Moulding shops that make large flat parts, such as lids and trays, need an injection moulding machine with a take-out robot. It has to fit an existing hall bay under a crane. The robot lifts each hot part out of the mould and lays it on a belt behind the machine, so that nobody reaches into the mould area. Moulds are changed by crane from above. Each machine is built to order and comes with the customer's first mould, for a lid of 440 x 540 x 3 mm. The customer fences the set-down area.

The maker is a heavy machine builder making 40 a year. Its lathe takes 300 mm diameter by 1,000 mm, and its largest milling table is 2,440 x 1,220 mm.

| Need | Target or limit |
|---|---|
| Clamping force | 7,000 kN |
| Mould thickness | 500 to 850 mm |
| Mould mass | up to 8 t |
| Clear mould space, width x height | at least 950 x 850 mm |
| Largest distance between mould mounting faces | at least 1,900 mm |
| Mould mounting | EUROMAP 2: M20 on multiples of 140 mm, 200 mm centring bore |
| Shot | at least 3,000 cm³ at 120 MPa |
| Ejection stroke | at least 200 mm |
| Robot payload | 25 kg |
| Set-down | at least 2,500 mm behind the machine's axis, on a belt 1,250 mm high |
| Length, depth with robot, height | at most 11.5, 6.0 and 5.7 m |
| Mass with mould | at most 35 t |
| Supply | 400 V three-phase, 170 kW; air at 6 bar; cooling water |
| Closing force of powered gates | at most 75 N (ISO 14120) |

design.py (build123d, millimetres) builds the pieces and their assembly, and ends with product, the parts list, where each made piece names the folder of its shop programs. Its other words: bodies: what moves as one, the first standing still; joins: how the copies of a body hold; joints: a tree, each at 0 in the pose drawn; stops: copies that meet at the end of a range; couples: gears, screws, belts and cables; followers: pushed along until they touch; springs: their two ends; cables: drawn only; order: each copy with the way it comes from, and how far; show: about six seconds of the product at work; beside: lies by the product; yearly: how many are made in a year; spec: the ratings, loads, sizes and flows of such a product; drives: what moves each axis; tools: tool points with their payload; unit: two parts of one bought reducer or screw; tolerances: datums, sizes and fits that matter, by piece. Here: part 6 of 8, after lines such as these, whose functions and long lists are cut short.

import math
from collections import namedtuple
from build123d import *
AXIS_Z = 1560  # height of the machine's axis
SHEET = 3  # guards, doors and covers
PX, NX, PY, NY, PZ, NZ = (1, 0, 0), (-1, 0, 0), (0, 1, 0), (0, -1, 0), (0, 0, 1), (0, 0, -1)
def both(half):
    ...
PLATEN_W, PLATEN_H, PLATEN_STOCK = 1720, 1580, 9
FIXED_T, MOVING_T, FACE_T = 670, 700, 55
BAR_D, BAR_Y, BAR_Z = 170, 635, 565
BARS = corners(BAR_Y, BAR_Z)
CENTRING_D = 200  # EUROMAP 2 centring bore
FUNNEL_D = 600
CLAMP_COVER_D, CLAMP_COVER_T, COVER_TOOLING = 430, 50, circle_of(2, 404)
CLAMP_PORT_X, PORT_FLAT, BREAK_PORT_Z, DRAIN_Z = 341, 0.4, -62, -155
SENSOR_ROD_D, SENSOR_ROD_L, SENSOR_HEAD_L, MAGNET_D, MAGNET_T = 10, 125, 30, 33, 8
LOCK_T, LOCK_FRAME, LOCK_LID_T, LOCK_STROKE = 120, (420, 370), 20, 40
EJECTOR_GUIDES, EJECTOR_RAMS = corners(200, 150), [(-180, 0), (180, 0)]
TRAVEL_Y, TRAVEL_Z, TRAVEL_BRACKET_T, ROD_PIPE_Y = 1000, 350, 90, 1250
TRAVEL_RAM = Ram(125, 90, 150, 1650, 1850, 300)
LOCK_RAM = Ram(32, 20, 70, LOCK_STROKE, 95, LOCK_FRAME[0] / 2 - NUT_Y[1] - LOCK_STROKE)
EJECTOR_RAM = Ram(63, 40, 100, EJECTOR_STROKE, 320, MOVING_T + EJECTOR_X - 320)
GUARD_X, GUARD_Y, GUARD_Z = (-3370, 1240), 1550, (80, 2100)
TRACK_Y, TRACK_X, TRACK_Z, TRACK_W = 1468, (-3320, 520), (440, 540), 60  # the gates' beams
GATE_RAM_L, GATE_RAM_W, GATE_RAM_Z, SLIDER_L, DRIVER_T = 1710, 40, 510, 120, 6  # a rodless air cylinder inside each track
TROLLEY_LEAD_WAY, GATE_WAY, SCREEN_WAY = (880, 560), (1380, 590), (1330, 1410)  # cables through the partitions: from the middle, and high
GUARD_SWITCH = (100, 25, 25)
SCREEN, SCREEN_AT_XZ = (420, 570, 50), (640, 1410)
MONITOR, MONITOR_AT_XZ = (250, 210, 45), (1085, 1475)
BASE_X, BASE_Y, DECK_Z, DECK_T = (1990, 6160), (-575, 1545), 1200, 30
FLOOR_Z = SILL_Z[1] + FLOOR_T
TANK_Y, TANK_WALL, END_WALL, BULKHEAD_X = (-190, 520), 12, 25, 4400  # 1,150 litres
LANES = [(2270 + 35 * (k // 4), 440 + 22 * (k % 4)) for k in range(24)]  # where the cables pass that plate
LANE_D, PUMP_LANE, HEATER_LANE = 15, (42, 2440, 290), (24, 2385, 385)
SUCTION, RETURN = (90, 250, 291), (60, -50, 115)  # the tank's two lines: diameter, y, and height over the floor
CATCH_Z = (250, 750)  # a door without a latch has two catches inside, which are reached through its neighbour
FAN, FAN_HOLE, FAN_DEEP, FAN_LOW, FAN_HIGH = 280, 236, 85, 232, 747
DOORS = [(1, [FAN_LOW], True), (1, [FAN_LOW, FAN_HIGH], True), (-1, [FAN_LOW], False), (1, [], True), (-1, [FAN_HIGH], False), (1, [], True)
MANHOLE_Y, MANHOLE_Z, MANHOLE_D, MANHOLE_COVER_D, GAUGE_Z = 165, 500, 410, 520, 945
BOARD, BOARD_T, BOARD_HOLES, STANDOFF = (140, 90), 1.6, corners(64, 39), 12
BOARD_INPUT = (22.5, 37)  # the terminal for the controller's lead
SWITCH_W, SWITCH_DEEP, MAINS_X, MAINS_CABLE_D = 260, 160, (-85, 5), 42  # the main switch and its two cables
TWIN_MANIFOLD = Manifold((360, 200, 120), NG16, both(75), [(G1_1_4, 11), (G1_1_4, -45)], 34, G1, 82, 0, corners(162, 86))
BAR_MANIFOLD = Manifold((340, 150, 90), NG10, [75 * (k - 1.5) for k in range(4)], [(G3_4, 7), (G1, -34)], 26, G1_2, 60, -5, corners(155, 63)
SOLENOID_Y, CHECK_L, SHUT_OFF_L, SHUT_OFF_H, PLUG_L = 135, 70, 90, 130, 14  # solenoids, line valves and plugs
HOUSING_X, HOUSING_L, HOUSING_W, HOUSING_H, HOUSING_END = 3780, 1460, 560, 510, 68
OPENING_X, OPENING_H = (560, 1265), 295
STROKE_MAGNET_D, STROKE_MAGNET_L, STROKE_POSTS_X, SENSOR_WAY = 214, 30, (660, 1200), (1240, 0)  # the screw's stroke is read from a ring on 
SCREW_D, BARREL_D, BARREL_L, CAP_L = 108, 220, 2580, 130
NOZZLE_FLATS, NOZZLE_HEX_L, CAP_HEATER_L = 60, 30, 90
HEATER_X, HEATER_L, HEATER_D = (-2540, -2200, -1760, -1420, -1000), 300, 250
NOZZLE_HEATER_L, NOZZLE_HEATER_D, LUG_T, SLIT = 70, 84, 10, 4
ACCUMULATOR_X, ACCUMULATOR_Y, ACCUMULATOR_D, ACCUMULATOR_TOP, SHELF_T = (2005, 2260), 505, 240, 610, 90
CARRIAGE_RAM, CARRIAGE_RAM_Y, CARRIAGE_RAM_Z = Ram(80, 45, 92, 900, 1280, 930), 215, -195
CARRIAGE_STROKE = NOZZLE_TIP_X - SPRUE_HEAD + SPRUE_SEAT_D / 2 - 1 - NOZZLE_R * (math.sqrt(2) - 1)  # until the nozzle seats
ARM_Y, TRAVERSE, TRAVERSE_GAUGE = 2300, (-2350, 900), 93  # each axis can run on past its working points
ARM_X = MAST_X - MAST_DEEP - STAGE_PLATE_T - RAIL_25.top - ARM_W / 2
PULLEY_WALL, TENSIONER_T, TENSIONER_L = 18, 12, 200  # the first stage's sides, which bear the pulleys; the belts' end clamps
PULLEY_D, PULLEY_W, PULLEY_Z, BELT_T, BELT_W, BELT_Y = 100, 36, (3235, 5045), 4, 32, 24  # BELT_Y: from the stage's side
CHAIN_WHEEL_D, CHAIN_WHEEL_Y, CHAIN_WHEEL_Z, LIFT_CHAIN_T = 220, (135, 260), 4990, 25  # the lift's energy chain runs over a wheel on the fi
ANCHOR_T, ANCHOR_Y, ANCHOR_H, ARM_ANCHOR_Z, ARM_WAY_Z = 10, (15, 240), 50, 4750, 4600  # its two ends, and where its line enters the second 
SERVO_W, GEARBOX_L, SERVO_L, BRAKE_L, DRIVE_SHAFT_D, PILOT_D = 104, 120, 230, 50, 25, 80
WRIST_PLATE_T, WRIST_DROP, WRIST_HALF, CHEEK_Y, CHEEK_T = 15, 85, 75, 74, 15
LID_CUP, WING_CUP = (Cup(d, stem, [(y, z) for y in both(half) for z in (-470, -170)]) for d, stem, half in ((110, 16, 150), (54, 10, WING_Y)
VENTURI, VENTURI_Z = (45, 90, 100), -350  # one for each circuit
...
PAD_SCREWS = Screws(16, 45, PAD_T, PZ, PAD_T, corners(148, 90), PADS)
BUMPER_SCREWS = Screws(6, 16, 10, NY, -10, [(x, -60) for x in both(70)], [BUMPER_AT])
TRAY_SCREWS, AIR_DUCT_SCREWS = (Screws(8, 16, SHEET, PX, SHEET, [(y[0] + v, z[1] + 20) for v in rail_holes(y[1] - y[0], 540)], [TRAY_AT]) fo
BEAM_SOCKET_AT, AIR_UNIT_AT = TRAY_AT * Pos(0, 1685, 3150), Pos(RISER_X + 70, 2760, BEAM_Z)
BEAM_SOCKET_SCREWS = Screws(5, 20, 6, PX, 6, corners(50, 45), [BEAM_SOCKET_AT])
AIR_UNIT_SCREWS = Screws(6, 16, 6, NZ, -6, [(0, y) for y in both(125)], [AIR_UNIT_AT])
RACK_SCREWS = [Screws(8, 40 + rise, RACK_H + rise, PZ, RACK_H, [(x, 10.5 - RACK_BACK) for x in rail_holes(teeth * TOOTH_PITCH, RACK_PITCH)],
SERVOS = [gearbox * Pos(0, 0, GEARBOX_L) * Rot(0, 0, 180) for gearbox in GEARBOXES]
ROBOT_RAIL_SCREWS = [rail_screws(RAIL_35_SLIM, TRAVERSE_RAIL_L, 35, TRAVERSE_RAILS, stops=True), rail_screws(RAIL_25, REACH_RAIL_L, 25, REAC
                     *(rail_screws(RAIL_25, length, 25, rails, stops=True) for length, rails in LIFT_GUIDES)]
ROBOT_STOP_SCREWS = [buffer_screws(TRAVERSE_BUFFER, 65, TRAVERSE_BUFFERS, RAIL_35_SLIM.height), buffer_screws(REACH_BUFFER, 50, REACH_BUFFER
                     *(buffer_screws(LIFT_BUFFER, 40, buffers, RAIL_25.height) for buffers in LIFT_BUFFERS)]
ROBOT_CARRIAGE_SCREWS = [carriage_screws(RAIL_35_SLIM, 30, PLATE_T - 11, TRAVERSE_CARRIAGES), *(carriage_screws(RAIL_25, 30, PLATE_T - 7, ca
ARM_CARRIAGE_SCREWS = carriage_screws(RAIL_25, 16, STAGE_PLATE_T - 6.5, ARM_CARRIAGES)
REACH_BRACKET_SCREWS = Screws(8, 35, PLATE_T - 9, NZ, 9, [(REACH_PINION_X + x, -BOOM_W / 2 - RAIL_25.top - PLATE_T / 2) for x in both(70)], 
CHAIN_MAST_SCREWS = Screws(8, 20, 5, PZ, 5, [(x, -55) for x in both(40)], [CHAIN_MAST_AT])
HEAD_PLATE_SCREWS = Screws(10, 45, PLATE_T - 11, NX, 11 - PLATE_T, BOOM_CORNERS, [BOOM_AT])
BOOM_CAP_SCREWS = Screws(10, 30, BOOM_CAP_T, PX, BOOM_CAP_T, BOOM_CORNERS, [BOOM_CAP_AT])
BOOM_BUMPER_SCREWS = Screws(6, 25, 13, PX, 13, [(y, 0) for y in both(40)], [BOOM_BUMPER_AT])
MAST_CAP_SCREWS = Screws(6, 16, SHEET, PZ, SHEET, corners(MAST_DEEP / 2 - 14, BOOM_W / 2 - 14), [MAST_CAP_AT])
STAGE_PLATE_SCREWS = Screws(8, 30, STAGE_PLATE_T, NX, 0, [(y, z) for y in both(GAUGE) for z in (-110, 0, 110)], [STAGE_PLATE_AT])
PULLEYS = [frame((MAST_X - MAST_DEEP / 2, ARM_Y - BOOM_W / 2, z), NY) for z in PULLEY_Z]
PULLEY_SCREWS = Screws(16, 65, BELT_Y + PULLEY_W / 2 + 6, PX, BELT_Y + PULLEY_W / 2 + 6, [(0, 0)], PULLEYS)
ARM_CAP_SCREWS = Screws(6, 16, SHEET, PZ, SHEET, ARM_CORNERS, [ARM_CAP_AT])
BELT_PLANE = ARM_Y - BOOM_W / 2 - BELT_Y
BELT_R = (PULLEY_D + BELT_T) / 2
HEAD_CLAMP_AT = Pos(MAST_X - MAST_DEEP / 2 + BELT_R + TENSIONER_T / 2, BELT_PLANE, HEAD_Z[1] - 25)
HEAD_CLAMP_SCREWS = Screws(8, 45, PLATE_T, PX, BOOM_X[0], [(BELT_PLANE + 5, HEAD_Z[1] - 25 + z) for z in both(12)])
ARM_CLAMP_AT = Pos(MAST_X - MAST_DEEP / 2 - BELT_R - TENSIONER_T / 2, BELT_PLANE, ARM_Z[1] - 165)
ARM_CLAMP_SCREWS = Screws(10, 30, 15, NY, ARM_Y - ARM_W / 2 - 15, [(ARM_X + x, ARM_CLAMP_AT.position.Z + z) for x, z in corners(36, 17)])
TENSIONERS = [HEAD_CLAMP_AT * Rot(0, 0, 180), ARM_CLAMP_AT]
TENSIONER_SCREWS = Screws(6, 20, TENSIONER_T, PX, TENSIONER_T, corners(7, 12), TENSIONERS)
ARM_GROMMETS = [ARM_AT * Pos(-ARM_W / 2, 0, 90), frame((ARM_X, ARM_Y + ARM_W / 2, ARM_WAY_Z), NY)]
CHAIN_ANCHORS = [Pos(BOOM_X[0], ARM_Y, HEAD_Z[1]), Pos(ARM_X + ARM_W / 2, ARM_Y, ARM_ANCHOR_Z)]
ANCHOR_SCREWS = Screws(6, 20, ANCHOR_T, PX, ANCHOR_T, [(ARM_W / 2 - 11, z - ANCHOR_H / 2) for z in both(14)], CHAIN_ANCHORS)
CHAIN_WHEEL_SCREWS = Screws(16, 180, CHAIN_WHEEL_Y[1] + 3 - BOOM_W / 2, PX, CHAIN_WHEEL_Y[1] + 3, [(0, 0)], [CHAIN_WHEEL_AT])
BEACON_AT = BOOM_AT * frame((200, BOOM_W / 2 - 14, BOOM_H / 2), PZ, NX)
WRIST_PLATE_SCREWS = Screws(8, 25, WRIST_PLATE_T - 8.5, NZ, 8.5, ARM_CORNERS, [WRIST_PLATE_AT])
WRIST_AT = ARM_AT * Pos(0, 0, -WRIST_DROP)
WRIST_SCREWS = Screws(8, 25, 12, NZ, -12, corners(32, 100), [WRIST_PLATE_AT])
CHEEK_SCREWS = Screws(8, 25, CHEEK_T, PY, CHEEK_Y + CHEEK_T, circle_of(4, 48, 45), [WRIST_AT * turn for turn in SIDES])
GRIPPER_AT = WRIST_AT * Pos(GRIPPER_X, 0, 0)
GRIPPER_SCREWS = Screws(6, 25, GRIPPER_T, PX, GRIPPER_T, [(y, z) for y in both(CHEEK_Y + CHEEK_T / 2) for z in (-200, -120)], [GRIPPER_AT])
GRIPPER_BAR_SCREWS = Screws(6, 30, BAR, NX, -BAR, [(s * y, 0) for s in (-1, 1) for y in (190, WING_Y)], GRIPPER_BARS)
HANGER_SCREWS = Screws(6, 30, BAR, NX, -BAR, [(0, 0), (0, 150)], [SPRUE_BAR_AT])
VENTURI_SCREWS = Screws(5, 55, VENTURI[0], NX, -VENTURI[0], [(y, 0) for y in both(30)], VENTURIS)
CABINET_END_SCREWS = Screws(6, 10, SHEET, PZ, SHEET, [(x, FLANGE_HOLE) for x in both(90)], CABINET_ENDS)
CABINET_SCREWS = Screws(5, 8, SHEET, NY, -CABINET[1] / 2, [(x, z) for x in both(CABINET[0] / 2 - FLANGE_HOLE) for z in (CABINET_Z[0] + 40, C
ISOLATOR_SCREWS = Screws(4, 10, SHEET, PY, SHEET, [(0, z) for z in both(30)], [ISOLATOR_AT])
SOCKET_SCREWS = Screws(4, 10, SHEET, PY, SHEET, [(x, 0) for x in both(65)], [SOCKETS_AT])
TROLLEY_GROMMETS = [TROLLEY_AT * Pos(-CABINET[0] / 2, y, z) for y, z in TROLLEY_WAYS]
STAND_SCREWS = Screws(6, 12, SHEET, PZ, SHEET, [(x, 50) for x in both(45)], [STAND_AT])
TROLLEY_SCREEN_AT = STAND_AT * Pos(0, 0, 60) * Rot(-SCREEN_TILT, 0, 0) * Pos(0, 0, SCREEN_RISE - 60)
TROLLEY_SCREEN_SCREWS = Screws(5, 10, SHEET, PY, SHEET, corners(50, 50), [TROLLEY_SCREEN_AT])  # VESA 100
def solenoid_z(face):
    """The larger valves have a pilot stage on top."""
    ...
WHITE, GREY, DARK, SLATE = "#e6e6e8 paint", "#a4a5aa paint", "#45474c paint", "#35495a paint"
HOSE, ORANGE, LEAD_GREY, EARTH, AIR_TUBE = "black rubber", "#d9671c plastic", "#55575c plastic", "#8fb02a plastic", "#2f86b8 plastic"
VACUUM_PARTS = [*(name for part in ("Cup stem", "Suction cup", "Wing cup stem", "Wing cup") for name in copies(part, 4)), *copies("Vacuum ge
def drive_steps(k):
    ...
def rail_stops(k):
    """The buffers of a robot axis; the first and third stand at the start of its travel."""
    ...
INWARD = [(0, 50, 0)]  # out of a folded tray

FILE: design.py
def base_steps():
    steps = [put([*copies("Base sill", 3)]), put([*copies("Cross sill", 8)], PZ, 150), put(["Base floor-1"], PZ, 50), put(["Cabinet wall-1", "Tank wall-1", *copies("Door post", 7)], PZ, 50), put(["Pump room post-1", "Pump room post-2"], PZ, 50), put(["Tank bulkhead-1"], PZ, 1000),
             put(["Link wall-1"], NX, 50), put(["Manhole wall-1"], PX, 50), put(["Deck-1"], PZ, 50), put(["Lifting eye-1"], PZ, 50), put(["Base front-1"], NY, 50), put(copies("Back post", 5), PZ, 50), put(["Side panel-1"], NX, 60),
             put([*copies("Base mount", 8)], NZ, 50), put(["Main switch-1"], path=[[30, 0, 0], [750, 0, 0], [0, -400, 0]]), *driven(SWITCH_SCREWS, aside=[(0, -800, 0), (-400, 0, 0)]),
             put(["Main switch handle-1"], NX, 50), *driven(SWITCH_HANDLE_SCREWS), put(["Entry plate-1"], path=[[0, -30, 0], [540, 0, 0], [0, -400, 0]]), *driven(ENTRY_SCREWS, aside=[(540, 0, 0), (0, -400, 0)]),
             put(["Edge grommet-1"], in_place="opened"), put(["Breather-1"], PZ, 50), put(["Earth lug-1"], path=[[0, 0, 30], [0, -300, 0]]), *driven(EARTH_SCREWS, k=0, aside=[(0, 0, 60)]),
             put(["Main pump-1", "Booster pump-1", "Oil cooler-1", "Oil filter-1", "Manifold-1", "Manifold-2"], PZ, 1100), *driven(PUMP_SCREWS, BOOSTER_SCREWS, COOLER_SCREWS, FILTER_SCREWS),
             *driven(*MANIFOLD_SCREWS[:2]), put(copies("Valve", 4), PZ, 900), *driven(*VALVE_SCREWS, aside=[(0, 0, 60)]),
             put(["Manhole gasket-1", "Oil gauge-1"], PX, 180), put(["Manhole cover-1"], PX, 50), *driven(MANHOLE_SCREWS, GAUGE_SCREWS),
             put([*copies("Mounting plate", 4)], NY, 400), *driven(RACK_FOOT_SCREWS, RACK_HEAD_SCREWS), put(copies("Mains gland", 2), path=[[0, 0, 30], [650, 0, 0], [0, -350, 0]]), put([*copies("Standoff", len(STANDOFFS))], NY, 400),
             put([*copies("Valve board", len(BOARDS)), "Controller-1", "Safety controller-1", "Power supply-1", *copies("Servo drive", 3), *copies("Heater relay", 3), "Pump inverter-1", "Fuse block-1", "Contactor-1", "Booster starter-1"], NY, 400), *driven(BOARD_SCREWS, MODULE_SCREWS),
             put(["Pump room roof-1"], PZ, 200), *driven(ROOF_SCREWS, SKIRT_SCREWS), put(copies("Back panel", 4), PY, 60), *driven(BACK_PANEL_SCREWS)]
    fans, latches, catches = (iter(range(len(places))) for places in (FANS, LATCHES, CATCHES))
    doors = ["Control door-1", "Drive door-1", "Heater door-1", "Plain door-1", "Inverter door-1", "Plain door-2", "Pump room door-1"]
    for door, place, (_, levels, latch) in zip(doors, [*CABINET_DOORS, PUMP_DOOR_AT], [*DOORS, (1, [], True)]):
        fitted, (right, inward) = [put([door])], (Plane(place).x_dir, Plane(place).y_dir)
        for k in (next(fans) for _ in levels):
            fitted += [put([f"Filter fan-{k + 1}", f"Fan louvre-{k + 1}"], -inward, 100), *driven(FAN_SCREWS, k=k)]
        if latch:
            k = next(latches)
            fitted += [put([f"Latch-{k + 1}"], -inward, 80), put([f"Latch nut-{k + 1}"], inward, 80), put([f"Latch tongue-{k + 1}"], inward, 20), *driven(TONGUE_SCREWS, k=k)]
        steps += group(door.lower(), fitted, path=[list(right * 30), list(-inward * 120)]) if latch else group(door.lower(), fitted, -inward, 120)
        for k in [] if latch else [next(catches) for _ in CATCH_Z]:
            steps += [put([f"Door catch-{k + 1}"], path=[[0, 62, 0], [200, 0, 0], [0, -300, 0]]), *driven(CATCH_SCREWS, k=k, aside=[(0, 62, 0), (200, 0, 0), (0, -300, 0)])]
    return steps + [put(copies("Hinge", len(HINGES) - 3), NY, 50), put(copies("Hinge", 3, len(HINGES) - 2), PX, 50), *driven(HINGE_POST_SCREWS, HINGE_WING_SCREWS),
                    put(["Slide rail-1", "Slide rail-2"], PZ, 60), *driven(SLIDE_SCREWS), put([*copies("Slide carriage", 6)][4:], PX, 200), put([*copies("Slide carriage", 6)][2:4], NX, 2300), put([*copies("Slide carriage", 6)][:2], NX, 1100)]


def injection_steps():
    screw = [put(["Screw shank-1"]), *(put([name], NX, 80) for name in ["Feed flights-1", "Transition flights-1", "Compression flights-1", "Metering flights-1", "Check ring-1"]), put(["Screw tip-1"], NX, 170)]
    dowels = [*copies("Dowel", 6)]
    piston = [put(["Injection piston-1"]), put(["Rod O-ring-1", *dowels[2:4]], NX, 40), put(["Piston rod-1"], NX, 40), *driven(PISTON_HEAD_SCREWS), put(["Injection piston seal-1"], in_place="opened"),
              put(dowels[4:], PX, 40), put(["Hexagon bush-1"], PX, 50), *driven(HEX_BUSH_SCREWS), *group("gland", [put(["Gland-1"]), put(["Gland seal-1", "Gland outer seal-1"], in_place="opened")], NX, 820),
              put(["Screw magnet-1"], NX, 60), put(dowels[:2], NX, 40), put(["Coupling-1"], NX, 40), *driven(COUPLING_SCREWS)]
    head = [put(["Cylinder head-1"]), put(["Head foot-1", "Head foot-2"], NZ, 300), put(["Accumulator shelf-1"], PY, 50), put(["Cylinder O-ring-1", "Centring ring-1"], NX, 40), put(["Motor O-ring-1"], PX, 20)]
    bands = ["Cover collar-3", "Heater band-5", "Cover collar-2", "Heater band-4", "Heater band-3", "Cover collar-1", "Heater band-2", "Heater band-1"]
    panes = [step for n, out, inward in ((1, NY, PY), (2, PY, NY))
             for step in group(f"housing pane {n}", [put([f"Housing pane-{n}"]), put([f"Pane knob-{n}"], out, 30), put([f"Pane knob nut-{n}"], inward, 30)], out, 50)]
    return [put(["Injection housing-1"]), put(["Barrel-1"], NX, 50), *driven(BARREL_SCREWS), put(["Feed block-1"], NX, BARREL_L + 20), *driven(FEED_SCREWS, aside=[(OPENING_X[0], 0, 0)]),
            put(["Heat shield-1"], NX, BARREL_L), *driven(HEAT_SHIELD_SCREWS), *(put([name], NX, BARREL_L) for name in bands), put([*copies("Set screw", 3)], NZ, 120),
            put(["Screw transducer-1"], path=[[0, 0, -120], [0, -400, 0]]), put(["Cable tray-1"], PZ, 30), *driven(STROKE_SENSOR_SCREWS),
            *group("injection piston", piston, PX, 960), *group("screw", screw, NX, 3400), put(["Cross pin-1"], NY, 400),
            put(["Injection cylinder-1"], PX, 450), put(["Pressure sensor-1"], PY, 30), put([*copies("Tie rod", 12)], PX, 60), put(["Hexagon shaft-1"], PX, 600), *group("cylinder head", head, PX, 600), put([*copies("Tie rod nut", 12)], PX, 60),
            put(["Screw motor-1", "Screw motor shaft-1"], PX, 130), *driven(MOTOR_SCREWS, HEX_SHAFT_SCREWS), put(["Tail valve-1"], PX, 50), *driven(TAIL_SCREWS), put(["Motor pipe-1"], PX, 180),
            put(["Accumulator check valve-1", "Gallery plug-1"], NX, 30), put(["Gallery plug-2"], PX, 30), put(["Accumulator-1", "Accumulator-2"], PZ, 60), put(["Safety block-1", "Safety block knob-1"], PZ, 60), *driven(SAFETY_BLOCK_SCREWS),
            put(["End cap-1"], NX, 110), *driven(CAP_SCREWS), put(["Cap heater-1"], NX, 140), put(["Nozzle-1"], NX, 70), put(["Nozzle heater-1"], NX, 190), *driven(HEATER_SCREWS, CAP_HEATER_SCREWS, NOZZLE_HEATER_SCREWS),
            put(["Barrel cover-1"], PZ, 320), *driven(BARREL_COVER_SCREWS), put(["Front cover-1"], PZ, 320), *driven(FRONT_COVER_SCREWS), *panes, *driven(HOUSING_PANE_SCREWS),
            put(["Side cover-1"], NY, 50), *driven(SIDE_COVER_SCREWS), put(["Terminal box-1", "Terminal plug-1", "Earth lug-3"], PZ, 50), *driven(TERMINAL_BOX_SCREWS), *driven(EARTH_SCREWS, k=2),
            put(["Feed throat-1"], PZ, 100), put(["Dosing unit-1", "Dosing motor-1", "Main loader-1", "Side loader-1", "Loader head-1", "Loader head-2"], PZ, 50), *driven(LOADER_SCREWS),
            put(["Carriage cylinder-1", "Carriage rod-1"], NY, 300), put(["Carriage cylinder-2", "Carriage rod-2"], PY, 300), *driven(CARRIAGE_RAM_SCREWS, aside=[(1400, 0, 0)])]


def purge_guard_steps():
    steps, switch = [], [put(["Guard switch-2"], NY, 30), *driven(GUARD_SWITCH_SCREWS, k=1)]
    for k, way in enumerate((NY, PY)):
        steps += group(f"purge guard {k + 1}", [put([f"Purge guard side-{k + 1}"]), put([f"Purge guard pane-{k + 1}"], -Vector(way), 60), *driven(PURGE_PANE_SCREWS, k=k), *switch * (k == 0)],
                       path=[[100, 0, 0], [0, 0, 1300]])
    return steps + [*driven(PURGE_SCREWS, aside=[(100, 0, 0), *INWARD]), put(["Purge guard end-1"], PX, 30), put(["Purge guard top-1"], PZ, 30), *driven(PURGE_END_SCREWS, PURGE_TOP_SCREWS)]


def clamp_steps(k, clamp):
    return group(f"belt clamp {k + 1}", [put([clamp]), put([f"Belt tensioner-{k + 1}"], Plane(TENSIONERS[k]).x_dir, 30), *driven(TENSIONER_SCREWS, k=k)], NY, 100)


def robot_steps():
    riser = [put(["Riser beam-1"]), put(["Riser cap-1"], NY, 30), put(["Riser cap-2"], PY, 30), put(["Riser post-1", "Riser post-2"], NZ, 30), put(copies("Riser gusset", 8), NZ, 150),
             put(["Riser foot-1", "Riser foot-2"], NZ, 30)]
    leg = [put(["Leg foot-1"]), put(["Leg-1"], PZ, 30), put(["Leg cap-1"], PZ, 30)]
    beam = [put(["Traverse beam-1"]), put(["Beam plate-1"], PZ, 30), put([*copies("Beam pad", 3)], NZ, 30), put(["Beam cap-1"], NY, 30), put(["Beam cap-2"], PY, 30),
            put(["Traverse rail-1", "Traverse rail-2", "Traverse rack-1"], PZ, 50), *driven(ROBOT_RAIL_SCREWS[0], RACK_SCREWS[0]), put([*copies("Traverse carriage", 4)][::2], NY, 2500), put([*copies("Traverse carriage", 4)][1::2], PY, 1100),
            put(rail_stops(0), PZ, 50), put(["Beam bumper-1"], NY, 30), *driven(ROBOT_STOP_SCREWS[0], BUMPER_SCREWS)]
    saddle = [put(["Saddle-1"]), put([*copies("Reach carriage", 4), "Reach bracket-1", "Chain mast-1", *rail_stops(1)], PZ, 60), *driven(ROBOT_CARRIAGE_SCREWS[1], REACH_BRACKET_SCREWS, CHAIN_MAST_SCREWS, ROBOT_STOP_SCREWS[1])]
    head = [put(["Head plate-1"]), put([*copies("Lift carriage", 4)], NX, 50), *driven(ROBOT_CARRIAGE_SCREWS[2])]
    boom = [put(["Boom-1"]), put(["Reach rail-1", "Reach rail-2"], NZ, 50), put(["Reach rack-1"], NY, 50), *driven(ROBOT_RAIL_SCREWS[1], RACK_SCREWS[1]),
            *group("head", head, NX, 50), *driven(HEAD_PLATE_SCREWS), put(["Chain anchor-1"], PX, 30), *driven(ANCHOR_SCREWS, k=0)]
    mast = [put(["First stage-1"]), put(["Lift rail-1", "Lift rail-2", "Lift rack-1"], PX, 50), *driven(ROBOT_RAIL_SCREWS[2], RACK_SCREWS[2]), put(rail_stops(2)[::2], PX, 30),
            *driven(ROBOT_STOP_SCREWS[2], k=0), *driven(ROBOT_STOP_SCREWS[2], k=2), put(["First stage cap-1"], PZ, 30), *driven(MAST_CAP_SCREWS)]
    gripper = [put(["Gripper plate-1", "Gripper wing-1", "Gripper wing-2", "Gripper bottom bar-1"]), put(["Gripper bar-1", "Gripper bar-2"], NX, 30), put(["Gripper hanger-1"], NX, 30), *driven(GRIPPER_BAR_SCREWS, HANGER_SCREWS),
               put([*VACUUM_PARTS], NX, 30), *driven(VENTURI_SCREWS)]
    arm = [put(["Second stage-1"]), put(["Arm rail-1", "Arm rail-2"], PX, 50), *driven(ROBOT_RAIL_SCREWS[3]), put([*copies("Arm carriage", 4)][1::2], PZ, 1160), put([*copies("Arm carriage", 4)][::2], NZ, 240), put(rail_stops(3), PX, 30),
           *driven(ROBOT_STOP_SCREWS[3]), put(["Stage plate-1"], PX, 30), *driven(ARM_CARRIAGE_SCREWS), put(["Second stage cap-1"], PZ, 30), *driven(ARM_CAP_SCREWS),
           put(["Arm grommet-2"], PY, 20), put(["Arm grommet-1"], NX, 20), put(["Chain anchor-2"], PX, 30), *driven(ANCHOR_SCREWS, k=1),
           put(["Wrist plate-1"], NZ, 30), *driven(WRIST_PLATE_SCREWS), put(["Wrist-1", "Wrist shaft-1"], NZ, 30), *driven(WRIST_SCREWS),
           put(["Wrist cheek-1"], NY, 50), put(["Wrist cheek-2"], PY, 50), *driven(CHEEK_SCREWS)]
    return [*group("riser", riser, PZ, 100), *driven(RISER_SCREWS), *group("leg", leg, PZ, 100), *group("beam", beam, PZ, 100), *driven(PAD_SCREWS),
            *group("chain tray", [put(["Chain tray-1"]), put(copies("Tray bracket", 2), NZ, 30)], PX, 50), put(["Hose duct-1", "Beam socket-1"], PX, 50), put(["Air unit-1"], NZ, 30),
            *driven(TRAY_SCREWS, AIR_DUCT_SCREWS, BEAM_SOCKET_SCREWS, AIR_UNIT_SCREWS),
            *group("saddle", saddle, PZ, 80), *driven(ROBOT_CARRIAGE_SCREWS[0]), *drive_steps(0),
            *group("boom", boom, NX, 2100), put(["Boom cap-1"], PX, 30), *driven(BOOM_CAP_SCREWS), put(["Boom bumper-1"], PX, 30), *driven(BOOM_BUMPER_SCREWS), *drive_steps(1),
            *group("first stage", mast, NZ, 1800), put(rail_stops(2)[1::2], PX, 30), *driven(ROBOT_STOP_SCREWS[2], k=1), *driven(ROBOT_STOP_SCREWS[2], k=3), *drive_steps(2),
            *group("second stage", arm, NX, 100), *driven(STAGE_PLATE_SCREWS), put(["Pulley hub-1", "Pulley hub-2", "Pulley-1", "Pulley-2"], NY, 60), *driven(PULLEY_SCREWS),
            *(step for k, clamp in enumerate(["Head clamp-1", "Arm clamp-1"]) for step in clamp_steps(k, clamp)), *driven(HEAD_CLAMP_SCREWS, ARM_CLAMP_SCREWS),
            put(["Chain wheel hub-1", "Chain wheel-1"], PY, 60), *driven(CHAIN_WHEEL_SCREWS), put(["Beacon-1"], PZ, 30), *group("gripper", gripper, NZ, 700), *driven(GRIPPER_SCREWS)]

def guard_steps():
    steps = [put(["Near partition-1"], NY, 500), put(["Far partition-1"], PY, 500), *driven(PARTITION_SCREWS), put(copies("Grommet", len(PARTITION_GROMMETS), len(TROLLEY_GROMMETS) + 1), PX, 20),
             put(["Sill panel-1", "Sill panel-2", "Blue panel-1", "Corner panel-1"], PZ, 100)]
    for k, inward in enumerate((PY, NY)):
        steps += group(f"window {k + 1}", [put([f"Window panel-{k + 1}"]), put([f"Window pane-{k + 1}"], inward, 60), *driven(WINDOW_SCREWS, k=k)], -Vector(inward), 100)
    desk = [put(["Control panel-1"]), put(["Screen-1", "Screen glass-1", "Screen stop button-1", "Monitor-1", "Monitor glass-1"], NY, 30), *driven(SCREEN_SCREWS, MONITOR_SCREWS)]
    far_end = [put(["Far end panel-1"]), put(["Hatch-1", "Stop box-1", "Stop button-1"], PX, 30), *driven(HATCH_SCREWS, STOP_BOX_SCREWS)]
    fence = [put(["Fence-1"]), put(["Fence shoe-1"], NZ, 30), put(["Guard foot-13"], NZ, 30), *driven(FENCE_SHOE_SCREWS)]
    steps += [*group("desk", desk, NY, 100), put(["Rear panel-1"], PY, 100), *driven(GUARD_POST_SCREWS), *driven(PARTITION_WALL_SCREWS, aside=INWARD), *driven(PANEL_FOOT_SCREWS, aside=[(0, 0, 483), (0, -200, 0)]),
              put(["End panel-1"], NX, 100), put(["End panel-2"], NX, 100), put(["Kick panel-1"], PX, 100), *group("far end", far_end, PX, 100),
              *driven(*SEAM_SCREWS[:-1], aside=[(-200, 0, 0), (0, 200, 0)]), *driven(SEAM_SCREWS[-1], aside=INWARD), *driven(END_FOOT_SCREWS, aside=INWARD), put(["Near end panel-1"], PX, 100), *driven(KICK_SCREWS, aside=INWARD),
              put(["End post-1"], PX, 100), *driven(END_POST_SCREWS, aside=INWARD),
              put([*copies("Gusset", 4), "Hose bracket-1"], PZ, 30), *driven(GUSSET_SCREWS, HOSE_BRACKET_SCREWS), *group("fence", fence, PY, 100), *driven(FENCE_SCREWS),
              put(["Gate switch-1", "Gate switch-2"], PZ, 1700), *driven(GATE_SWITCH_SCREWS), put(copies("Guard hinge", 2), NY, 30), put(copies("Guard hinge", 2, 3), PX, 30), *driven(GUARD_HINGE_SCREWS),
              put(["Guard switch-1"], PZ, 30), *driven(GUARD_SWITCH_SCREWS, k=0),
              put(["Gate cylinder-1", "Gate slider-1"], PY, 60), put(["Gate cylinder-2", "Gate slider-2"], NY, 60), *driven(GATE_RAM_SCREWS), put(copies("Gate driver", 2), PZ, 60), *driven(SLIDER_SCREWS)]
    for k, inward in enumerate((PY, NY)):
        n = k + 1
        gate = [put([f"Gate-{n}"]), put(copies("Gate foot", 2, 2 * n - 1), inward, 80), put(copies("Gate stile", 2, 2 * n - 1), inward, 80),
                put([f"Gate pane-{n}"], inward, 80), put([f"Gate edge-{n}"], -Vector(inward), 30), put([f"Gate crown-{n}"], PZ, 30),
                *driven(GATE_PANE_SCREWS, GATE_EDGE_SCREWS, GATE_CROWN_SCREWS, k=k)]
        steps += group(f"gate {n}", gate, PZ, 1700)
        for carriage in (2 * k, 2 * k + 1):
            steps += driven(GATE_CARRIAGE_SCREWS, k=carriage, aside=[Vector(inward) * 100])
    return steps + [*driven(DRIVER_SCREWS, aside=[(0, 100, 0)]), put(copies("Gate fork", 4), PZ, 120), *driven(FORK_SCREWS)]


def trolley_steps():
    return [put(["Trolley plate-1"]), put([*copies("Castor", 4)], NZ, 30), put(["Earth lug-4"], PZ, 30), *driven(EARTH_SCREWS, k=3),
            put(["Trolley front-1", "Trolley back-1"], PZ, 30), put(copies("Grommet", 3), NX, 20), *driven(CABINET_END_SCREWS, aside=INWARD), put(["Isolator-1", "Heater sockets-1"], PX, 30),
            *driven(ISOLATOR_SCREWS, SOCKET_SCREWS, aside=INWARD), put(["Trolley shell-1", "Trolley shell-2"], PZ, 600), *driven(CABINET_SCREWS), put(["Screen stand-1"], PZ, 30), *driven(STAND_SCREWS),
            put(["Trolley screen-1", "Trolley screen glass-1"], -Plane(TROLLEY_SCREEN_AT).y_dir, 30), *driven(TROLLEY_SCREEN_SCREWS)]


# ==== Cables and hoses; lanes keep them side by side

GEAR = {"controller": ([CONTROLLER_AT], 180), "safety": ([SAFETY_AT], 130), "supply": ([SUPPLY_AT], 150), "drive": (SERVO_DRIVES, 230), "relay": (HEATER_RELAYS, 150),
        "inverter": ([INVERTER_AT], 240), "switch": ([MAIN_SWITCH_AT], SWITCH_DEEP), "fuses": ([FUSES_AT], 160), "contactor": ([CONTACTOR_AT, STARTER_AT], 170)}
VALVE_TOP, ISOLATOR_TERMINALS = 455, (TROLLEY_XY[0] + CABINET[0] / 2 - SHEET, TROLLEY_XY[1] - 45, 675)
DUCT_Y, DUCT_Z = -480, 670  # the cabinet's wiring runs in front of the gear, between its two rows


def terminals(name, k=0, x=0):
    """The underside of a module's terminal strip."""
    places, deep = GEAR[name]
    return tuple((places[k] * Pos(x, -deep - 9, -140)).position)


def from_board(k, x, onward, *where, y=-35):
    """Out of a valve board's terminal, and on by one of the routes below."""
    pad, above = (tuple((BOARDS[k] * Pos(x, y, BOARD_T + z)).position) for z in (0, 30))
    return [pad, *onward(above, *where)]


def to_duct(start, level):
    """Down from a terminal, and forward to the duct."""
    x, y, z = start
    low = min(level, z - 60)
    return [start, (x, y, low), (x, DUCT_Y, low), *([(x, DUCT_Y, level)] if low < level else [])]


def wire(d, start, end, level=DUCT_Z):
    return cable(d, HOSE, to_duct(start, level) + to_duct(end, level)[::-1], 3 * d)


def power_wiring():
    """The mains come up through the floor to the switch and go on to the fuse block, where each load has a way of its own."""
    on = lambda at, *spot: tuple((at * Pos(*spot)).position)
    (x, y, z), (fx, fy, fz) = terminals("switch", x=85), on(FUSES_AT, -70, -115, -105)
    branches = [*((14, "relay", k) for k in range(3)), *((14, "drive", k) for k in range(3)), (8, "supply", 0)]
    return [*(cable(MAINS_CABLE_D, HOSE, [(u, v, w), (u, v, 22), (2450 - 50 * k, v, 22), (2450 - 50 * k, 1800, 22)], 130) for k, (u, v, w) in enumerate(terminals("switch", x=s) for s in MAINS_X)),
            cable(54, HOSE, [(x, y, z), (x, y, 218), (2600, fy, 218), (fx - 550, fy, 218), (fx - 200, fy, fz), (fx, fy, fz)], 165),
            cable(PUMP_LANE[0], HOSE, [on(FUSES_AT, 70, -90, 90), on(CONTACTOR_AT, -65, -90, 90)]), cable(PUMP_LANE[0], HOSE, [on(CONTACTOR_AT, 0, -90, 150), on(INVERTER_AT, 0, -90, -150)]),
            *(wire(d, terminals("fuses", x=15 * n - 52), terminals(name, k, 32), DUCT_Z + 15 * (2 - n)) for n, (d, name, k) in enumerate(branches)),
            wire(14, terminals("fuses", x=52), terminals("contactor", 1, -25), 200)]


def control_wiring():
    """24 V, the fieldbus, the safety controller's outputs, and the controller's pulses to the valve boards."""
    bus = [("controller", 0), ("safety", 0), *(("drive", k) for k in range(3)), *(("relay", k) for k in range(3)), ("inverter", 0)]
    cut_off = [("contactor", 0), ("contactor", 1), ("inverter", 0), *(("drive", k) for k in range(3))]
    return [*(wire(8, terminals("supply", x=-40 + 9 * k), terminals(name, x=30), 690 - 10 * k) for k, name in enumerate(("safety", "controller"))),
            *(cable(8, HOSE, to_duct(terminals("supply", x=9 * k - 22), 590) + from_board(k, -54, to_duct, 590)[::-1], 24) for k in range(len(BOARDS))),
            *(cable(7, LEAD_GREY, to_duct(terminals("supply", x=22), 650) + [(fan.position.X, DUCT_Y, 650), *(fan.position + Vector(0, v, 0) for v in (DUCT_Y - BASE_Y[0], FAN_DEEP))]) for fan in FANS),
            *(wire(6, terminals(*a, -23), terminals(*b, -31)) for a, b in zip(bus, bus[1:])),
            *(wire(6, terminals("safety", x=12), terminals(name, k, -13), 610 - 8 * n) for n, (name, k) in enumerate(cut_off)),
            *(cable(8, LEAD_GREY, to_duct(terminals("controller", x=45), 570) + from_board(k, BOARD_INPUT[0], to_duct, 570, y=BOARD_INPUT[1])[::-1], 24) for k in range(len(BOARDS)))]


def from_cabinet(start, lane):
    """From a terminal along the cabinet and through the entry plate."""
    way, level = LANES[lane]
    route = to_duct(start, level) if start[2] < level else [start, (*start[:2], level)]
    return route + [(way, route[-1][1], level), (way, -65 + 25 * (lane // 4), level)]


def to_clamp(start, lane):
    route = from_cabinet(start, lane)
    return route + [(1400 + 30 * (lane // 4), *route[-1][1:])]


def to_pump_room(start, lane):
    *route, (x, _, z) = from_cabinet(start, lane)
    return route + [(x, 640, z), (x, 640, 940 + 25 * (lane % 4))]


def heavy_lead(start, lane, y, tail):
    """Along the cabinet at y, through its own place in the entry plate, and up in the pump room."""
    d, x, z = lane
    return cable(d, HOSE, [start, (start[0], y, z), (x, y, z), (x, 580, z), (x, 580, 1000), *tail], 3.2 * d)


def shifted(route, x=0, y=0, z=0):
    return [entry if isinstance(entry, str) else tuple(Vector(entry) + Vector(x, y, z)) for entry in route]


UP_TO_TRAY = [(750, 1100, 2200), (700, 780, 2720), (640, 1250, 3060)]
TRAVERSE_CHAIN = [(505, 1250, 3160), (505, 420, 3160), "saddle", (560, 420, 3675), (640, 1700, 3920), (640, 2370, 3920)]
REACH_CHAIN = ["saddle", (700, ARM_Y, 3975), (1880, ARM_Y, 3975), "boom", (1880, ARM_Y, 3655), (1400, ARM_Y, 3655)]


def lift_chain(y):
    """From the head up over the wheel and down to the second stage. That moves twice as far as the wheel, so the chain keeps its length."""
    (near, _, low), (far, _, high) = ((anchor * Pos(ANCHOR_T / 2, 0, 0)).position for anchor in CHAIN_ANCHORS)
    y, top = ARM_Y + y, CHAIN_WHEEL_Z + (CHAIN_WHEEL_D + LIFT_CHAIN_T) / 2
    return ["boom", (near, y, low), "first stage", (near, y, top), (far, y, top), "second stage", (far, y, high)]


def robot_cable(d, finish, start, lane, tail, reach=True):
    """Along the bed, up the fixed platen and through the energy chains."""
    route = to_clamp(start, lane)
    (x, _, z), side = route[-1], 16 * lane - 24
    route += [(x, 560, z + 90), (780, 560, z + 90), (780, 1180 + side, z + 90), (780, 1180 + side, 2060), *shifted(UP_TO_TRAY, x=side), (560 + side, 1570, 3060), (505 + side, 1570, 3160), *shifted(TRAVERSE_CHAIN[1:-1], x=side)]
    return cable(d, finish, route + ([(640 + side, ARM_Y + side, 3940), *shifted(REACH_CHAIN[2:], y=side)] if reach else []) + tail, 120)


def plug(k):
    """The power and encoder plug of a servo motor."""
    return tuple((SERVOS[k] * Pos(20, SERVO_W / 2 + 30, SERVO_L + BRAKE_L * (k == 2) - 55)).position)


def heater_lead(k, x, bottom):
    """Under the barrel. Toward the nozzle it rises with the fixed platen's funnel, which it enters when the carriage goes forward."""
    y, low, knee = 11 * k - 28, 1262, CARRIAGE_STROKE + FIXED_T + 60
    rise = max(knee - x, 0) * (FUNNEL_D - CENTRING_D) / 2 / FIXED_T
    return cable(9, "#1d2b55 plastic", ["unit", (5035, y, 1955), (4920, y, 1955), (4800, y - 100, 1835), (4300, y - 150, 1860), (3740, y - 100, 1830), (3700 - y, -320, 1700), (3700 - y, -320, low),
                                        (3700 - y, y, low), *[(knee, y, low)] * (x < knee), (x, y, low + rise), (x, 0, AXIS_Z - bottom)], 45)


def belt(k, y):
    """A strand of the open belt that runs from the head's tensioner round pulley k to the second stage's."""
    x, up = PULLEYS[k].position.X, 2 * k - 1
    return {"d": BELT_T, "finish": HOSE, "through": [
        ["boom", [x + BELT_R, y, HEAD_CLAMP_AT.position.Z + up * TENSIONER_L / 2], [0, 0, up]],
        *(["first stage", [x + BELT_R * c, y, PULLEY_Z[k] + up * BELT_R * s], [-s, 0, up * c]] for c, s in ((1, 0), (0, 1), (-1, 0))),
        ["second stage", [x - BELT_R, y, ARM_CLAMP_AT.position.Z + up * TENSIONER_L / 2], [0, 0, -up]]]}


def robot_lines():
    (tx, ty, tz), (rx, ry, rz), (lx, ly, lz) = (plug(k) for k in range(3))
    on_gripper = lambda *points: ["gripper", *(tuple(GRIPPER_AT.position + Vector(p)) for p in points)]
    out, wrist_z, beside = ARM_GROMMETS[0].position.Z, WRIST_AT.position.Z, lift_chain(CHAIN_WHEEL_Y[1] - 8)
    (ax, ay, az), (bx, by, bz), (down, lane, _) = AIR_UNIT_AT.position, BEACON_AT.position, beside[-1]
    circuits = list(zip((LID_CUP, WING_CUP), both(50), (VENTURI_Z - 70, VENTURI_Z - 85)))
    return [
        *(belt(k, BELT_PLANE + y + BELT_T / 2) for k in (0, 1) for y in range(-BELT_W // 2, BELT_W // 2, BELT_T)),  # two belts 32 AT10
        *(cable(48, HOSE, shifted(TRAVERSE_CHAIN, x=x), 320) for x in (-45, 0, 45)),
        *(cable(48, HOSE, shifted(REACH_CHAIN, y=y), 150) for y in both(24)),
        *(cable(LIFT_CHAIN_T, HOSE, lift_chain(CHAIN_WHEEL_Y[0] + (k + 0.5) * LIFT_CHAIN_T), 120) for k in range(4)),
        cable(70, HOSE, UP_TO_TRAY, 330),
        robot_cable(14, ORANGE, terminals("drive", 0), 0, [(616, ty, 3920), (616, ty, tz), (tx, ty, tz)], False),
        robot_cable(14, ORANGE, terminals("drive", 1), 1, [(rx, ry, 3800), (rx, ry, rz)], False),
        robot_cable(14, ORANGE, terminals("drive", 2), 2, [(700, ARM_Y, 3655), (600, 2500, lz), (lx, 2500, lz), (lx, ly, lz)]),
        # Air comes up the leg to the service unit and along the duct; from there it shares one line with the signals for wrist and gripper
        cable(32, HOSE, [(455, 1420, 2985), (455, 3300, 2985), (560, 3300, 2900), (560, 3150, 2720), (470, 2520, 2720), (ax, 2520, az - 40), (ax, ay - 110, az - 40)], 130),
        cable(32, HOSE, [(ax, ay + 110, az - 40), (430, 3130, az - 40), (430, 3150, 2250), (430, 2900, 2050), (430, 2900, 16), (700, 2500, 16)], 130),
        cable(8, LEAD_GREY, [(560, 1570, 3060), (455, 1685, 3060), tuple((BEAM_SOCKET_AT * Pos(35, 0, -42)).position)]),
        cable(6, LEAD_GREY, ["boom", (bx, lane, 3675), (bx, by + 11, bz + 50)]),
        robot_cable(12, HOSE, terminals("controller"), 3, [(700, ARM_Y, 3655), (520, lane, 3675), (beside[1][0], lane, 3675), *beside, (down, lane, ARM_WAY_Z), (ARM_X, lane - 60, ARM_WAY_Z), (ARM_X, ARM_Y + 60, ARM_WAY_Z),
                                                           (ARM_X, ARM_Y, ARM_WAY_Z), (ARM_X, ARM_Y, out + 90), (ARM_X, ARM_Y, out), (ARM_X - 150, ARM_Y, out), (ARM_X - 150, ARM_Y, wrist_z + 25),
                                                           (ARM_X - WRIST_HALF, ARM_Y, wrist_z + 25)]),
        *(cable(10, AIR_TUBE, ["second stage", (ARM_X, ARM_Y + y, wrist_z - WRIST_HALF), (ARM_X, ARM_Y + y, wrist_z - 150), *on_gripper((-36, y, -200), (-36, y, VENTURI_Z + VENTURI[2] / 2))]) for _, y, _ in circuits),
        *(cable(6, AIR_TUBE, on_gripper((-36, y, VENTURI_Z - VENTURI[2] / 2), (-36, y, z), (-50, y, z))) for _, y, z in circuits),
        *(cable(6, AIR_TUBE, on_gripper(*((-50, y, z) for y, _ in cup.spots[::2]))) for cup, _, z in circuits),
        *(cable(6, AIR_TUBE, on_gripper((-50, y, z), (-20 - cup.stem, y, z), (-20 - cup.stem, y, end + math.copysign(cup.stem / 2 + 6, z - end)))) for cup, _, z in circuits for y, end in cup.spots)]


def earth_wires():
    """From the mains cable to the cabinet's lug, and from there to the bed and the injection unit; in the trolley, from its isolator. The robot is earthed through its motor cables."""
    cabinet, bed, unit, trolley = (tuple((lug * Pos(35, 0, 6)).position) for lug in EARTH_LUGS)
    x, y, z = cabinet
    start, top = [cabinet, (x - 60, y, z)], (x - 60, y, DECK_Z)
    return [cable(10, EARTH, route) for route in (
        [cabinet, (2400, y, z), (*tuple(MAINS_GLANDS[1].position)[:2], 280)],
        [*start, *to_clamp(top, 16)[1:], (1520, *bed[1:]), bed],
        [*start, *to_pump_room(top, 17)[1:], (4530, 830, 1050), (4530, 830, 1450), "unit", (5145, 500, unit[2]), unit],
        [trolley, (trolley[0] + 40, *trolley[1:]), (trolley[0] + 40, *ISOLATOR_TERMINALS[1:]), ISOLATOR_TERMINALS])]


def trolley_leads():
    x, y = TROLLEY_XY
    inside, (_, low), socket = x + CABINET[0] / 2 - SHEET, TROLLEY_WAYS[2], (MOULD_SOCKET_AT * Pos(0, -50, 0)).position
    way, level = TROLLEY_LEAD_WAY
    return [
        *(cable(24, HOSE, [(inside, y + 20, 425), (x, y + v, z), (1560, y + v, z), (1500, y + 35 + v, 60), (1330, -900 + v, 60), (1330, v - way, level), (-150, v - way, level), (v / 2 - 150, -way, 800),
                           (v / 2 - 150, -way, socket.Z), (socket.X + v / 2, socket.Y, socket.Z)], 90) for v, z in TROLLEY_WAYS[:2]),
        cable(20, HOSE, [ISOLATOR_TERMINALS, (x + 100, *ISOLATOR_TERMINALS[1:]), (x + 100, y, low), (1540, y, low), (1540, y, 10), (1540, 1800, 10)], 60),
        cable(6, LEAD_GREY, [(x + 170, y + 20, 490), (x + 170, y + 110, 860), (x + 90, y + 140, 1000), tuple((TROLLEY_SCREEN_AT * Pos(120, 0, 0)).position)])]


def guard_leads():
    """Screens, switches, the stop button, and the gates' valves and air."""
    (screen_y, screen_z), (gate_y, gate_z), (sx, _), (mx, mz) = SCREEN_WAY, GATE_WAY, SCREEN_AT_XZ, MONITOR_AT_XZ
    ram_x, ram_y = GATE_RAMS[1].position.X + GATE_RAM_L / 2, TRACK_Y - (TRACK_W + GATE_RAM_W) / 2
    to_ram = lambda s, z: [(-100, s * gate_y, gate_z + z), (-250, s * ram_y, GATE_RAM_Z + z), (ram_x, s * ram_y, GATE_RAM_Z + z)]
    (tx, ty, tz), (px, py, pz) = ((at * Pos(-GUARD_SWITCH[0] / 2, 0, GUARD_SWITCH[2] / 2)).position for at in GUARD_SWITCHES)
    return [
        cable(12, LEAD_GREY, to_clamp(terminals("controller"), 4) + [(1430, -640, 620), (1150, -640, 620), (1150, -screen_y, 620), (1150, -screen_y, screen_z), (sx - 40, -screen_y, screen_z), (sx, -GUARD_Y, screen_z)]),
        cable(8, LEAD_GREY, [(mx, -screen_y, screen_z), (mx, -1480, mz), (mx, -GUARD_Y, mz)]),
        *(cable(8, LEAD_GREY, to_clamp(terminals("safety"), lane) + [(1430, beside, gate_z), (900, beside, gate_z), (900, s * gate_y, gate_z), (620, s * gate_y, gate_z), (520, s * TRACK_Y, gate_z), (445, s * TRACK_Y, gate_z)])
          for s, lane, beside in ((-1, 5, -780), (1, 6, 620))),
        cable(8, LEAD_GREY, to_clamp(terminals("safety"), 7) + [(1430, 640, 620), (1150, 640, 620), (1150, 755, 1715), (GUARD_X[1], 755, 1715)]),
        *(cable(6, LEAD_GREY, [(640, s * gate_y, gate_z), *to_ram(s, 0)]) for s in (-1, 1)),
        cable(6, LEAD_GREY, [(-100, -gate_y, gate_z), (-200, -gate_y, 420), (-3000, -gate_y, 420), (-3000, -1505, 420), (-3000, -1505, tz), (-2900, ty, tz), (tx, ty, tz)], 18),
        cable(6, LEAD_GREY, [(960, -780, gate_z), (740, -780, gate_z), (px, py, 700), (px, py, pz)]),
        cable(8, AIR_TUBE, [(455, 1420, 2985), (560, 1330, 3000), *UP_TO_TRAY[::-1], (780, 1240, 2060), (780, 1240, gate_z + 9)], 120),
        cable(8, AIR_TUBE, [*to_ram(1, 9)[::-1], *((780, s * gate_y, gate_z + 9) for s in (1, -1)), *to_ram(-1, 9)])]


def leads():
    """Small leads leave their trunk at splitters, which are left off."""
    transducer = lambda s: [(1150, s * 660, 690), (1150, s * TRAVEL_Y, AXIS_Z + s * TRAVEL_Z), (TRAVEL_BACK + 70, s * TRAVEL_Y, AXIS_Z + s * TRAVEL_Z)]
    solenoid = lambda n, side, out: [tuple((VALVES[n] * Pos(0, side * (SOLENOID_Y + v), solenoid_z(STATIONS[n][0].face))).position) for v in (out, 0)]
    gauge, sensor, shut_off = BASE_X[1] + 45, FIXED_T + CLAMP_COVER_T + SENSOR_HEAD_L, (SHUT_OFF_AT * Pos(SHUT_OFF_L / 2, 0, SHUT_OFF_H)).position
    return [
        # cabinet to clamp: valves and transducers
        cable(12, LEAD_GREY, from_board(0, 20, to_clamp, 8) + [(1460, -35, 780), *solenoid(4, -1, 120)]),
        *(cable(12, LEAD_GREY, from_board(3 + k, 20, to_clamp, 18 + k) + [(1520, *solenoid(5 + 2 * k, 1, 0)[0][1:]), solenoid(5 + 2 * k, 1, 0)[0]]) for k in (0, 1)),
        *(cable(8, LEAD_GREY, [solenoid(n, 1, 80)[0], *solenoid(n + 1, 1, 80)]) for n in (5, 7)),
        cable(8, LEAD_GREY, to_clamp(terminals("safety"), 20) + [(1550, shut_off.Y, 720), (shut_off.X, shut_off.Y, 720), tuple(shut_off)]),
        cable(8, LEAD_GREY, to_clamp(terminals("controller"), 9) + [(1460, 660, 640), *transducer(1)]),
        cable(8, LEAD_GREY, [(1460, 0, 541), (1460, -660, 640), *transducer(-1)]),
        *(cable(6, LEAD_GREY, [(1150, math.copysign(660, y), 690), (1000, math.copysign(645, y), 740), (815, math.copysign(645, y), 740), (815, math.copysign(645, y), AXIS_Z + z), (sensor, y, AXIS_Z + z)]) for y, z in BARS),
        cable(8, LEAD_GREY, [(1460, 480, 618), (1250, 480, 560), *to_platen(4)]), *to_locks(4, 6, LEAD_GREY),
        cable(6, LEAD_GREY, ["platen", (PLATEN_RISERS[4], 30, AXIS_Z - 300), (PLATEN_RISERS[4], 180, AXIS_Z), (YOKE_AT.position.X, 180, AXIS_Z)]),
        # cabinet to pump room and injection unit
        *(cable(12, LEAD_GREY, from_board(k, 20, to_pump_room, 13 + k) + [(x, 625, 940 + 25 * (k + 1)), (x, 625, VALVE_TOP)]) for k, x in ((1, 2825), (2, 3375))),
        *(cable(8, LEAD_GREY, [(x, 625, 520), (x + 150, 625, 520), (x + 150, 625, VALVE_TOP)]) for x in (2825, 3375)),
        cable(8, LEAD_GREY, from_board(0, 40, to_pump_room, 21) + [(3160, 1250, 965), (3160, 1250, 385)]),
        heavy_lead(terminals("inverter", x=150), PUMP_LANE, -435, [(3000, 1100, 1050), (4750, 1050, 1050), (4750, 1050, 840)]),
        cable(14, LEAD_GREY, to_pump_room(terminals("contactor", 1, 25), 11) + [(3500, 1250, 1015), (3500, 1250, 487)]),
        heavy_lead(terminals("relay"), HEATER_LANE, terminals("relay")[1], [(4560, 800, 1080), (4560, 800, 1500), "unit", (5300, 600, 1700), (5350, 250, 1950), (5350, 85, 1950)]),
        *(cable(14, HOSE, [(x, y, z), (x, y, HEATER_LANE[2]), (terminals("relay")[0] - 100, y, HEATER_LANE[2])]) for x, y, z in (terminals("relay", k) for k in (1, 2))),
        cable(12, LEAD_GREY, to_pump_room(terminals("controller"), 13) + [(4620, 800, 1110), (4620, 800, 1450), "unit", (5400, 660, 1560), (6200, 660, 1560), (6330, 250, 1890), (6330, 70, 1890)], 150),
        cable(6, LEAD_GREY, ["unit", (6100, 660, 1560), (6290, 660, 1560), (6290, ACCUMULATOR_Y, 1560), (6290, ACCUMULATOR_Y, 1508)]),
        cable(6, LEAD_GREY, ["unit", (6330, 70, 1875), (6330, 100, 1875), (6440, 100, 1875), (6450, 100, 1700), (6640, 60, 1605), (6640, 0, 1605), (6600, 0, 1605)]),
        cable(6, LEAD_GREY, [(4620, 800, 1170), (5850, 750, 1000), (5850, 750, 745)]),
        cable(6, LEAD_GREY, [(4620, 800, 1235), (5000, 700, 1208), (6180, 540, 1208), (6180, 500, 1040), (gauge + 25, MANHOLE_Y, GAUGE_Z), (gauge, MANHOLE_Y, GAUGE_Z)]),
        cable(10, LEAD_GREY, ["unit", (5035, 60, 1955), (4920, 60, 1955), (4800, 130, 1830), (3760, 130, 1830), (3400, 130, 1905), (3400, 55, 1905)]),
        *(heater_lead(k, HOUSING_X + x + HEATER_L / 2, HEATER_D / 2) for k, x in enumerate(HEATER_X)),
        heater_lead(5, NOZZLE_HEATER_AT.position.X + NOZZLE_HEATER_L / 2, NOZZLE_HEATER_D / 2), heater_lead(6, CAP_HEATER_AT.position.X + CAP_HEATER_L / 2, HEATER_D / 2),
        # the screw's stroke, the injection pressure and the carriage's stroke
        cable(6, LEAD_GREY, ["unit", *shifted([(STROKE_POSTS_X[1] + 50, 0, 128), (STROKE_POSTS_X[1] + 90, 0, 128), (*SENSOR_WAY, 170), (*SENSOR_WAY, 345), (SENSOR_WAY[0], 400, 345)], HOUSING_X, 0, AXIS_Z), (5400, 660, 1560)]),
        cable(6, LEAD_GREY, ["unit", *(tuple((PRESSURE_SENSOR_AT * Pos(x, 0, z)).position) for x, z in ((60, 0), (130, 0), (130, 300))), (6330, 250, 1890)]),
        cable(6, LEAD_GREY, ["unit", *shifted([(-80, CARRIAGE_RAM_Y + CARRIAGE_RAM.outside / 2, 0), (-80, 450, 0), (1500, 450, 0)], HOUSING_X, 0, AXIS_Z + CARRIAGE_RAM_Z), (5400, 660, 1560)])]


# ==== Oil and water. A line that ends on another is teed into it; tees, flanges and end fittings are left off

BED_LANES = [(2315, 100, 620), (2270, 50, 620), (2238, 10, 620), *((2218 - 22 * k, 100 - 25 * k, 565) for k in range(4))]  # x in the tank wall, y and z in the link wall
UNIT_HOSE_X, GRANULE_HOSE_X = 5250, 3800  # hoses meet the injection unit behind the place where they leave the base, so that the carriage's stroke slackens them
PLATEN_RISERS = [MOVING_AT.position.X - MOVING_T - 290 + 25 * k for k in range(5)]
(PRESSURE_Y, TANK_LINE_Y), PRESSURE_Z, TANK_LINE_Z = (MANIFOLDS[0].position.Y + y for _, y in TWIN_MANIFOLD.galleries), 820, 770  # the two mains through the pump room


def line(d, route, finish=HOSE):
    return cable(d, finish, route, 3 * d)


def service(n, side, out, z):
    """From port B (side 1) or A (-1) of valve n, out of its manifold and up to z."""
    kind, at = STATIONS[n]
    x = on_face(kind.face, kind.face.ports)[2][0] + kind.offset
    mouth, before = ((at * Pos(x, side * (kind.size[1] / 2 + v), kind.service_z - kind.size[2])).position for v in (0, out))
    return [tuple(mouth), tuple(before), (before.X, before.Y, z)]


def gallery(k, side, out, valve=0):
    """Into the pressure (side 1) or tank (-1) gallery of manifold k, or into a line valve of that length in its mouth."""
    kind = MANIFOLD_KINDS[k]
    return [tuple((MANIFOLDS[k] * Pos(-kind.size[0] / 2 - v, kind.galleries[side < 0][1], kind.gallery_z)).position) for v in (out, valve)]


def to_bed(k):
    x, y, z = BED_LANES[k]
    return [(x, 700, 330), (x, y, z), (1320 + 45 * (k == 1), y, z)]


def to_platen(k):
    """Through the girders and along the bed, and up behind the moving platen."""
    x, y = PLATEN_RISERS[k], 25 * k - 70
    return [(800, 400 + y, 480), (0, 400 + y, 430), (-1200, y, 470), "platen", (x, y, 520), (x, y, AXIS_Z - 20 + 40 * (k % 2))]


def to_locks(k, d, finish=HOSE):
    """From riser k to one place on each of the eight lock cylinders."""
    x, face, along = PLATEN_RISERS[k], LOCK_RAMS[0].position.X - LOCK_RAM.outside / 2, (20, 75, 48)[k - 2]
    ys = sorted(y + s * (LOCK_FRAME[0] / 2 + LOCK_RAM.body - along) for y in both(BAR_Y) for s in (-1, 1))
    (low, high), z = (AXIS_Z + v for v in both(BAR_Z)), to_platen(k)[-1][2]
    return [line(d, ["platen", (x, ys[0], z), (x, ys[-1], z)], finish), *(line(d, ["platen", (face, y, low), (x, y, low), (x, y, high), (face, y, high)], finish) for y in ys)]


def to_unit(x, y, z):
    """Up through the pump room's roof."""
    return [(x, y, z), (x, y, 1400), "unit"]

def pump_lines():
    (d, y, z), (back, v, w) = SUCTION, RETURN
    z, w, into_tank = FLOOR_Z + z, FLOOR_Z + w, BULKHEAD_X + 140
    drops = [(side, level, gallery(k, side, 140)) for k in (0, 1) for side, level in ((1, PRESSURE_Z), (-1, TANK_LINE_Z))]
    return [
        line(d, [(into_tank, y, z), (3950, y, z), (3950, 907, z)]),
        line(22, [(3950, 800, z), (3700, 800, 620), (3700, 1040, 620), (3120, 1040, 620), (3120, 1040, 319), (3120, 1184, 319)]),  # the booster draws from the main suction line
        line(40, [(3950, 1050, 619), (3950, 1050, PRESSURE_Z), (3650, PRESSURE_Y, PRESSURE_Z), (BED_LANES[0][0], PRESSURE_Y, PRESSURE_Z), *to_bed(0), (1320, -170, 600), *gallery(2, 1, 210, SHUT_OFF_L)]),
        line(50, [(2200, 1300, 455), (2200, 1300, TANK_LINE_Z), (2200, 900, TANK_LINE_Z), (BED_LANES[1][0], 760, TANK_LINE_Z), *to_bed(1), (1365, -100, 468), *gallery(2, -1, 140)]),
        line(25, [gallery(2, 1, 170)[0], *gallery(3, 1, 140, CHECK_L)]), line(25, [gallery(2, -1, 90)[0], (1100, -200, 436), *gallery(3, -1, 110)]),
        *(line(40, [(*mouth[0][:2], level), *mouth]) for _, level, mouth in drops),
        line(50, [(2900, 1300, 455), (2900, 1400, 760), (5400, 1450, 900), (5850, 1050, 600), (5850, 835, 600)]),
        line(back, [(5765, 750, w), (5400, 620, w), (4020, 620, w), (4020, v, w), (into_tank, v, w)]),
        line(14, [(3120, 1250, 385), (3120, 1250, 680), (BED_LANES[2][0], 980, 680), *to_bed(2), (1290, -800, 560), *(tuple((BAR_CHECK_AT * Pos(-BAR_MANIFOLD.size[0] - v, 0, 0)).position) for v in (70, 0))])]


def clamp_lines():
    """Valves 3 to 9: ejector, locks, travel and the four bars. Lines in view are painted steel pipes."""
    cylinder, rod_end = lambda s: AXIS_Z + s * TRAVEL_Z, TRAVEL_BACK - TRAVEL_RAM.body + 40
    cover_x, ejector_x = FIXED_T + CLAMP_COVER_T, MOVING_AT.position.X - MOVING_T
    headers = [  # the travel valve's port, how far out, height, and the branch to each side
        (1, 70, 700, lambda s: [(840, s * 800, 700), (840, s * 800, cylinder(s)), (840, s * (TRAVEL_Y - 75), cylinder(s))]),
        (-1, 75, 960, lambda s: [(1000, s * ROD_PIPE_Y, 960), (1000, s * ROD_PIPE_Y, cylinder(s)), (rod_end, s * ROD_PIPE_Y, cylinder(s)), (rod_end, s * (TRAVEL_Y + 75), cylinder(s))])]
    lines = []
    for side, out, z, branch in headers:
        stub = service(4, side, out, z)
        lines += [line(42, stub + [(branch(1)[0][0], *stub[-1][1:])] * (side < 0)), line(38, branch(-1)[::-1] + branch(1), WHITE)]
    for k, (y, z) in enumerate(BARS):  # to the ring face through the girder and up the platen's side; to the cover up its back
        side, lane, across_x, level = math.copysign(1, y), -340 - 40 * k, CLAMP_PORT_X + 30 * k, 770 + 25 * k
        (out, up_x), z = (1140, 798) if z > 0 else (940, 770), AXIS_Z + z
        stub = service(5 + k, 1, 100, level)
        lines += [line(20, [*service(5 + k, -1, 85, 0)[:2], (700, lane, 400), (across_x, lane, 400), (across_x, lane, 620), (across_x, side * out, 620), (CLAMP_PORT_X, side * out, z),
                            (CLAMP_PORT_X, side * (PLATEN_W / 2 - PORT_FLAT), z)], WHITE),
                  line(14, [*stub, (880, stub[-1][1], level), *[(up_x, -400, level)] * (y > 0), (up_x, y, level), (up_x, y, z + BREAK_PORT_Z), (cover_x, y, z + BREAK_PORT_Z)], WHITE)]
    for k, (n, side) in enumerate((n, side) for n in (2, 3) for side in (1, -1)):
        z = 560 + 25 * k
        lines.append(line(20, [*service(n, side, 85, z), (BED_LANES[3 + k][0], 700, z), *to_bed(3 + k), (1250, 330 + 25 * k, 565), *to_platen(k)]))
    for k, x in enumerate((ejector_x + 25, ejector_x + EJECTOR_RAM.body - 25)):
        *_, (u, y, z) = to_platen(k)
        lines += [line(16, ["platen", (u, y, z), (ejector_x - 120, 0, z), (x, 0, z)]), line(16, ["platen", *((x, v, z) for v in both(EJECTOR_RAMS[1][0] - EJECTOR_RAM.outside / 2))])]
    return lines + to_locks(2, 12) + to_locks(3, 12)
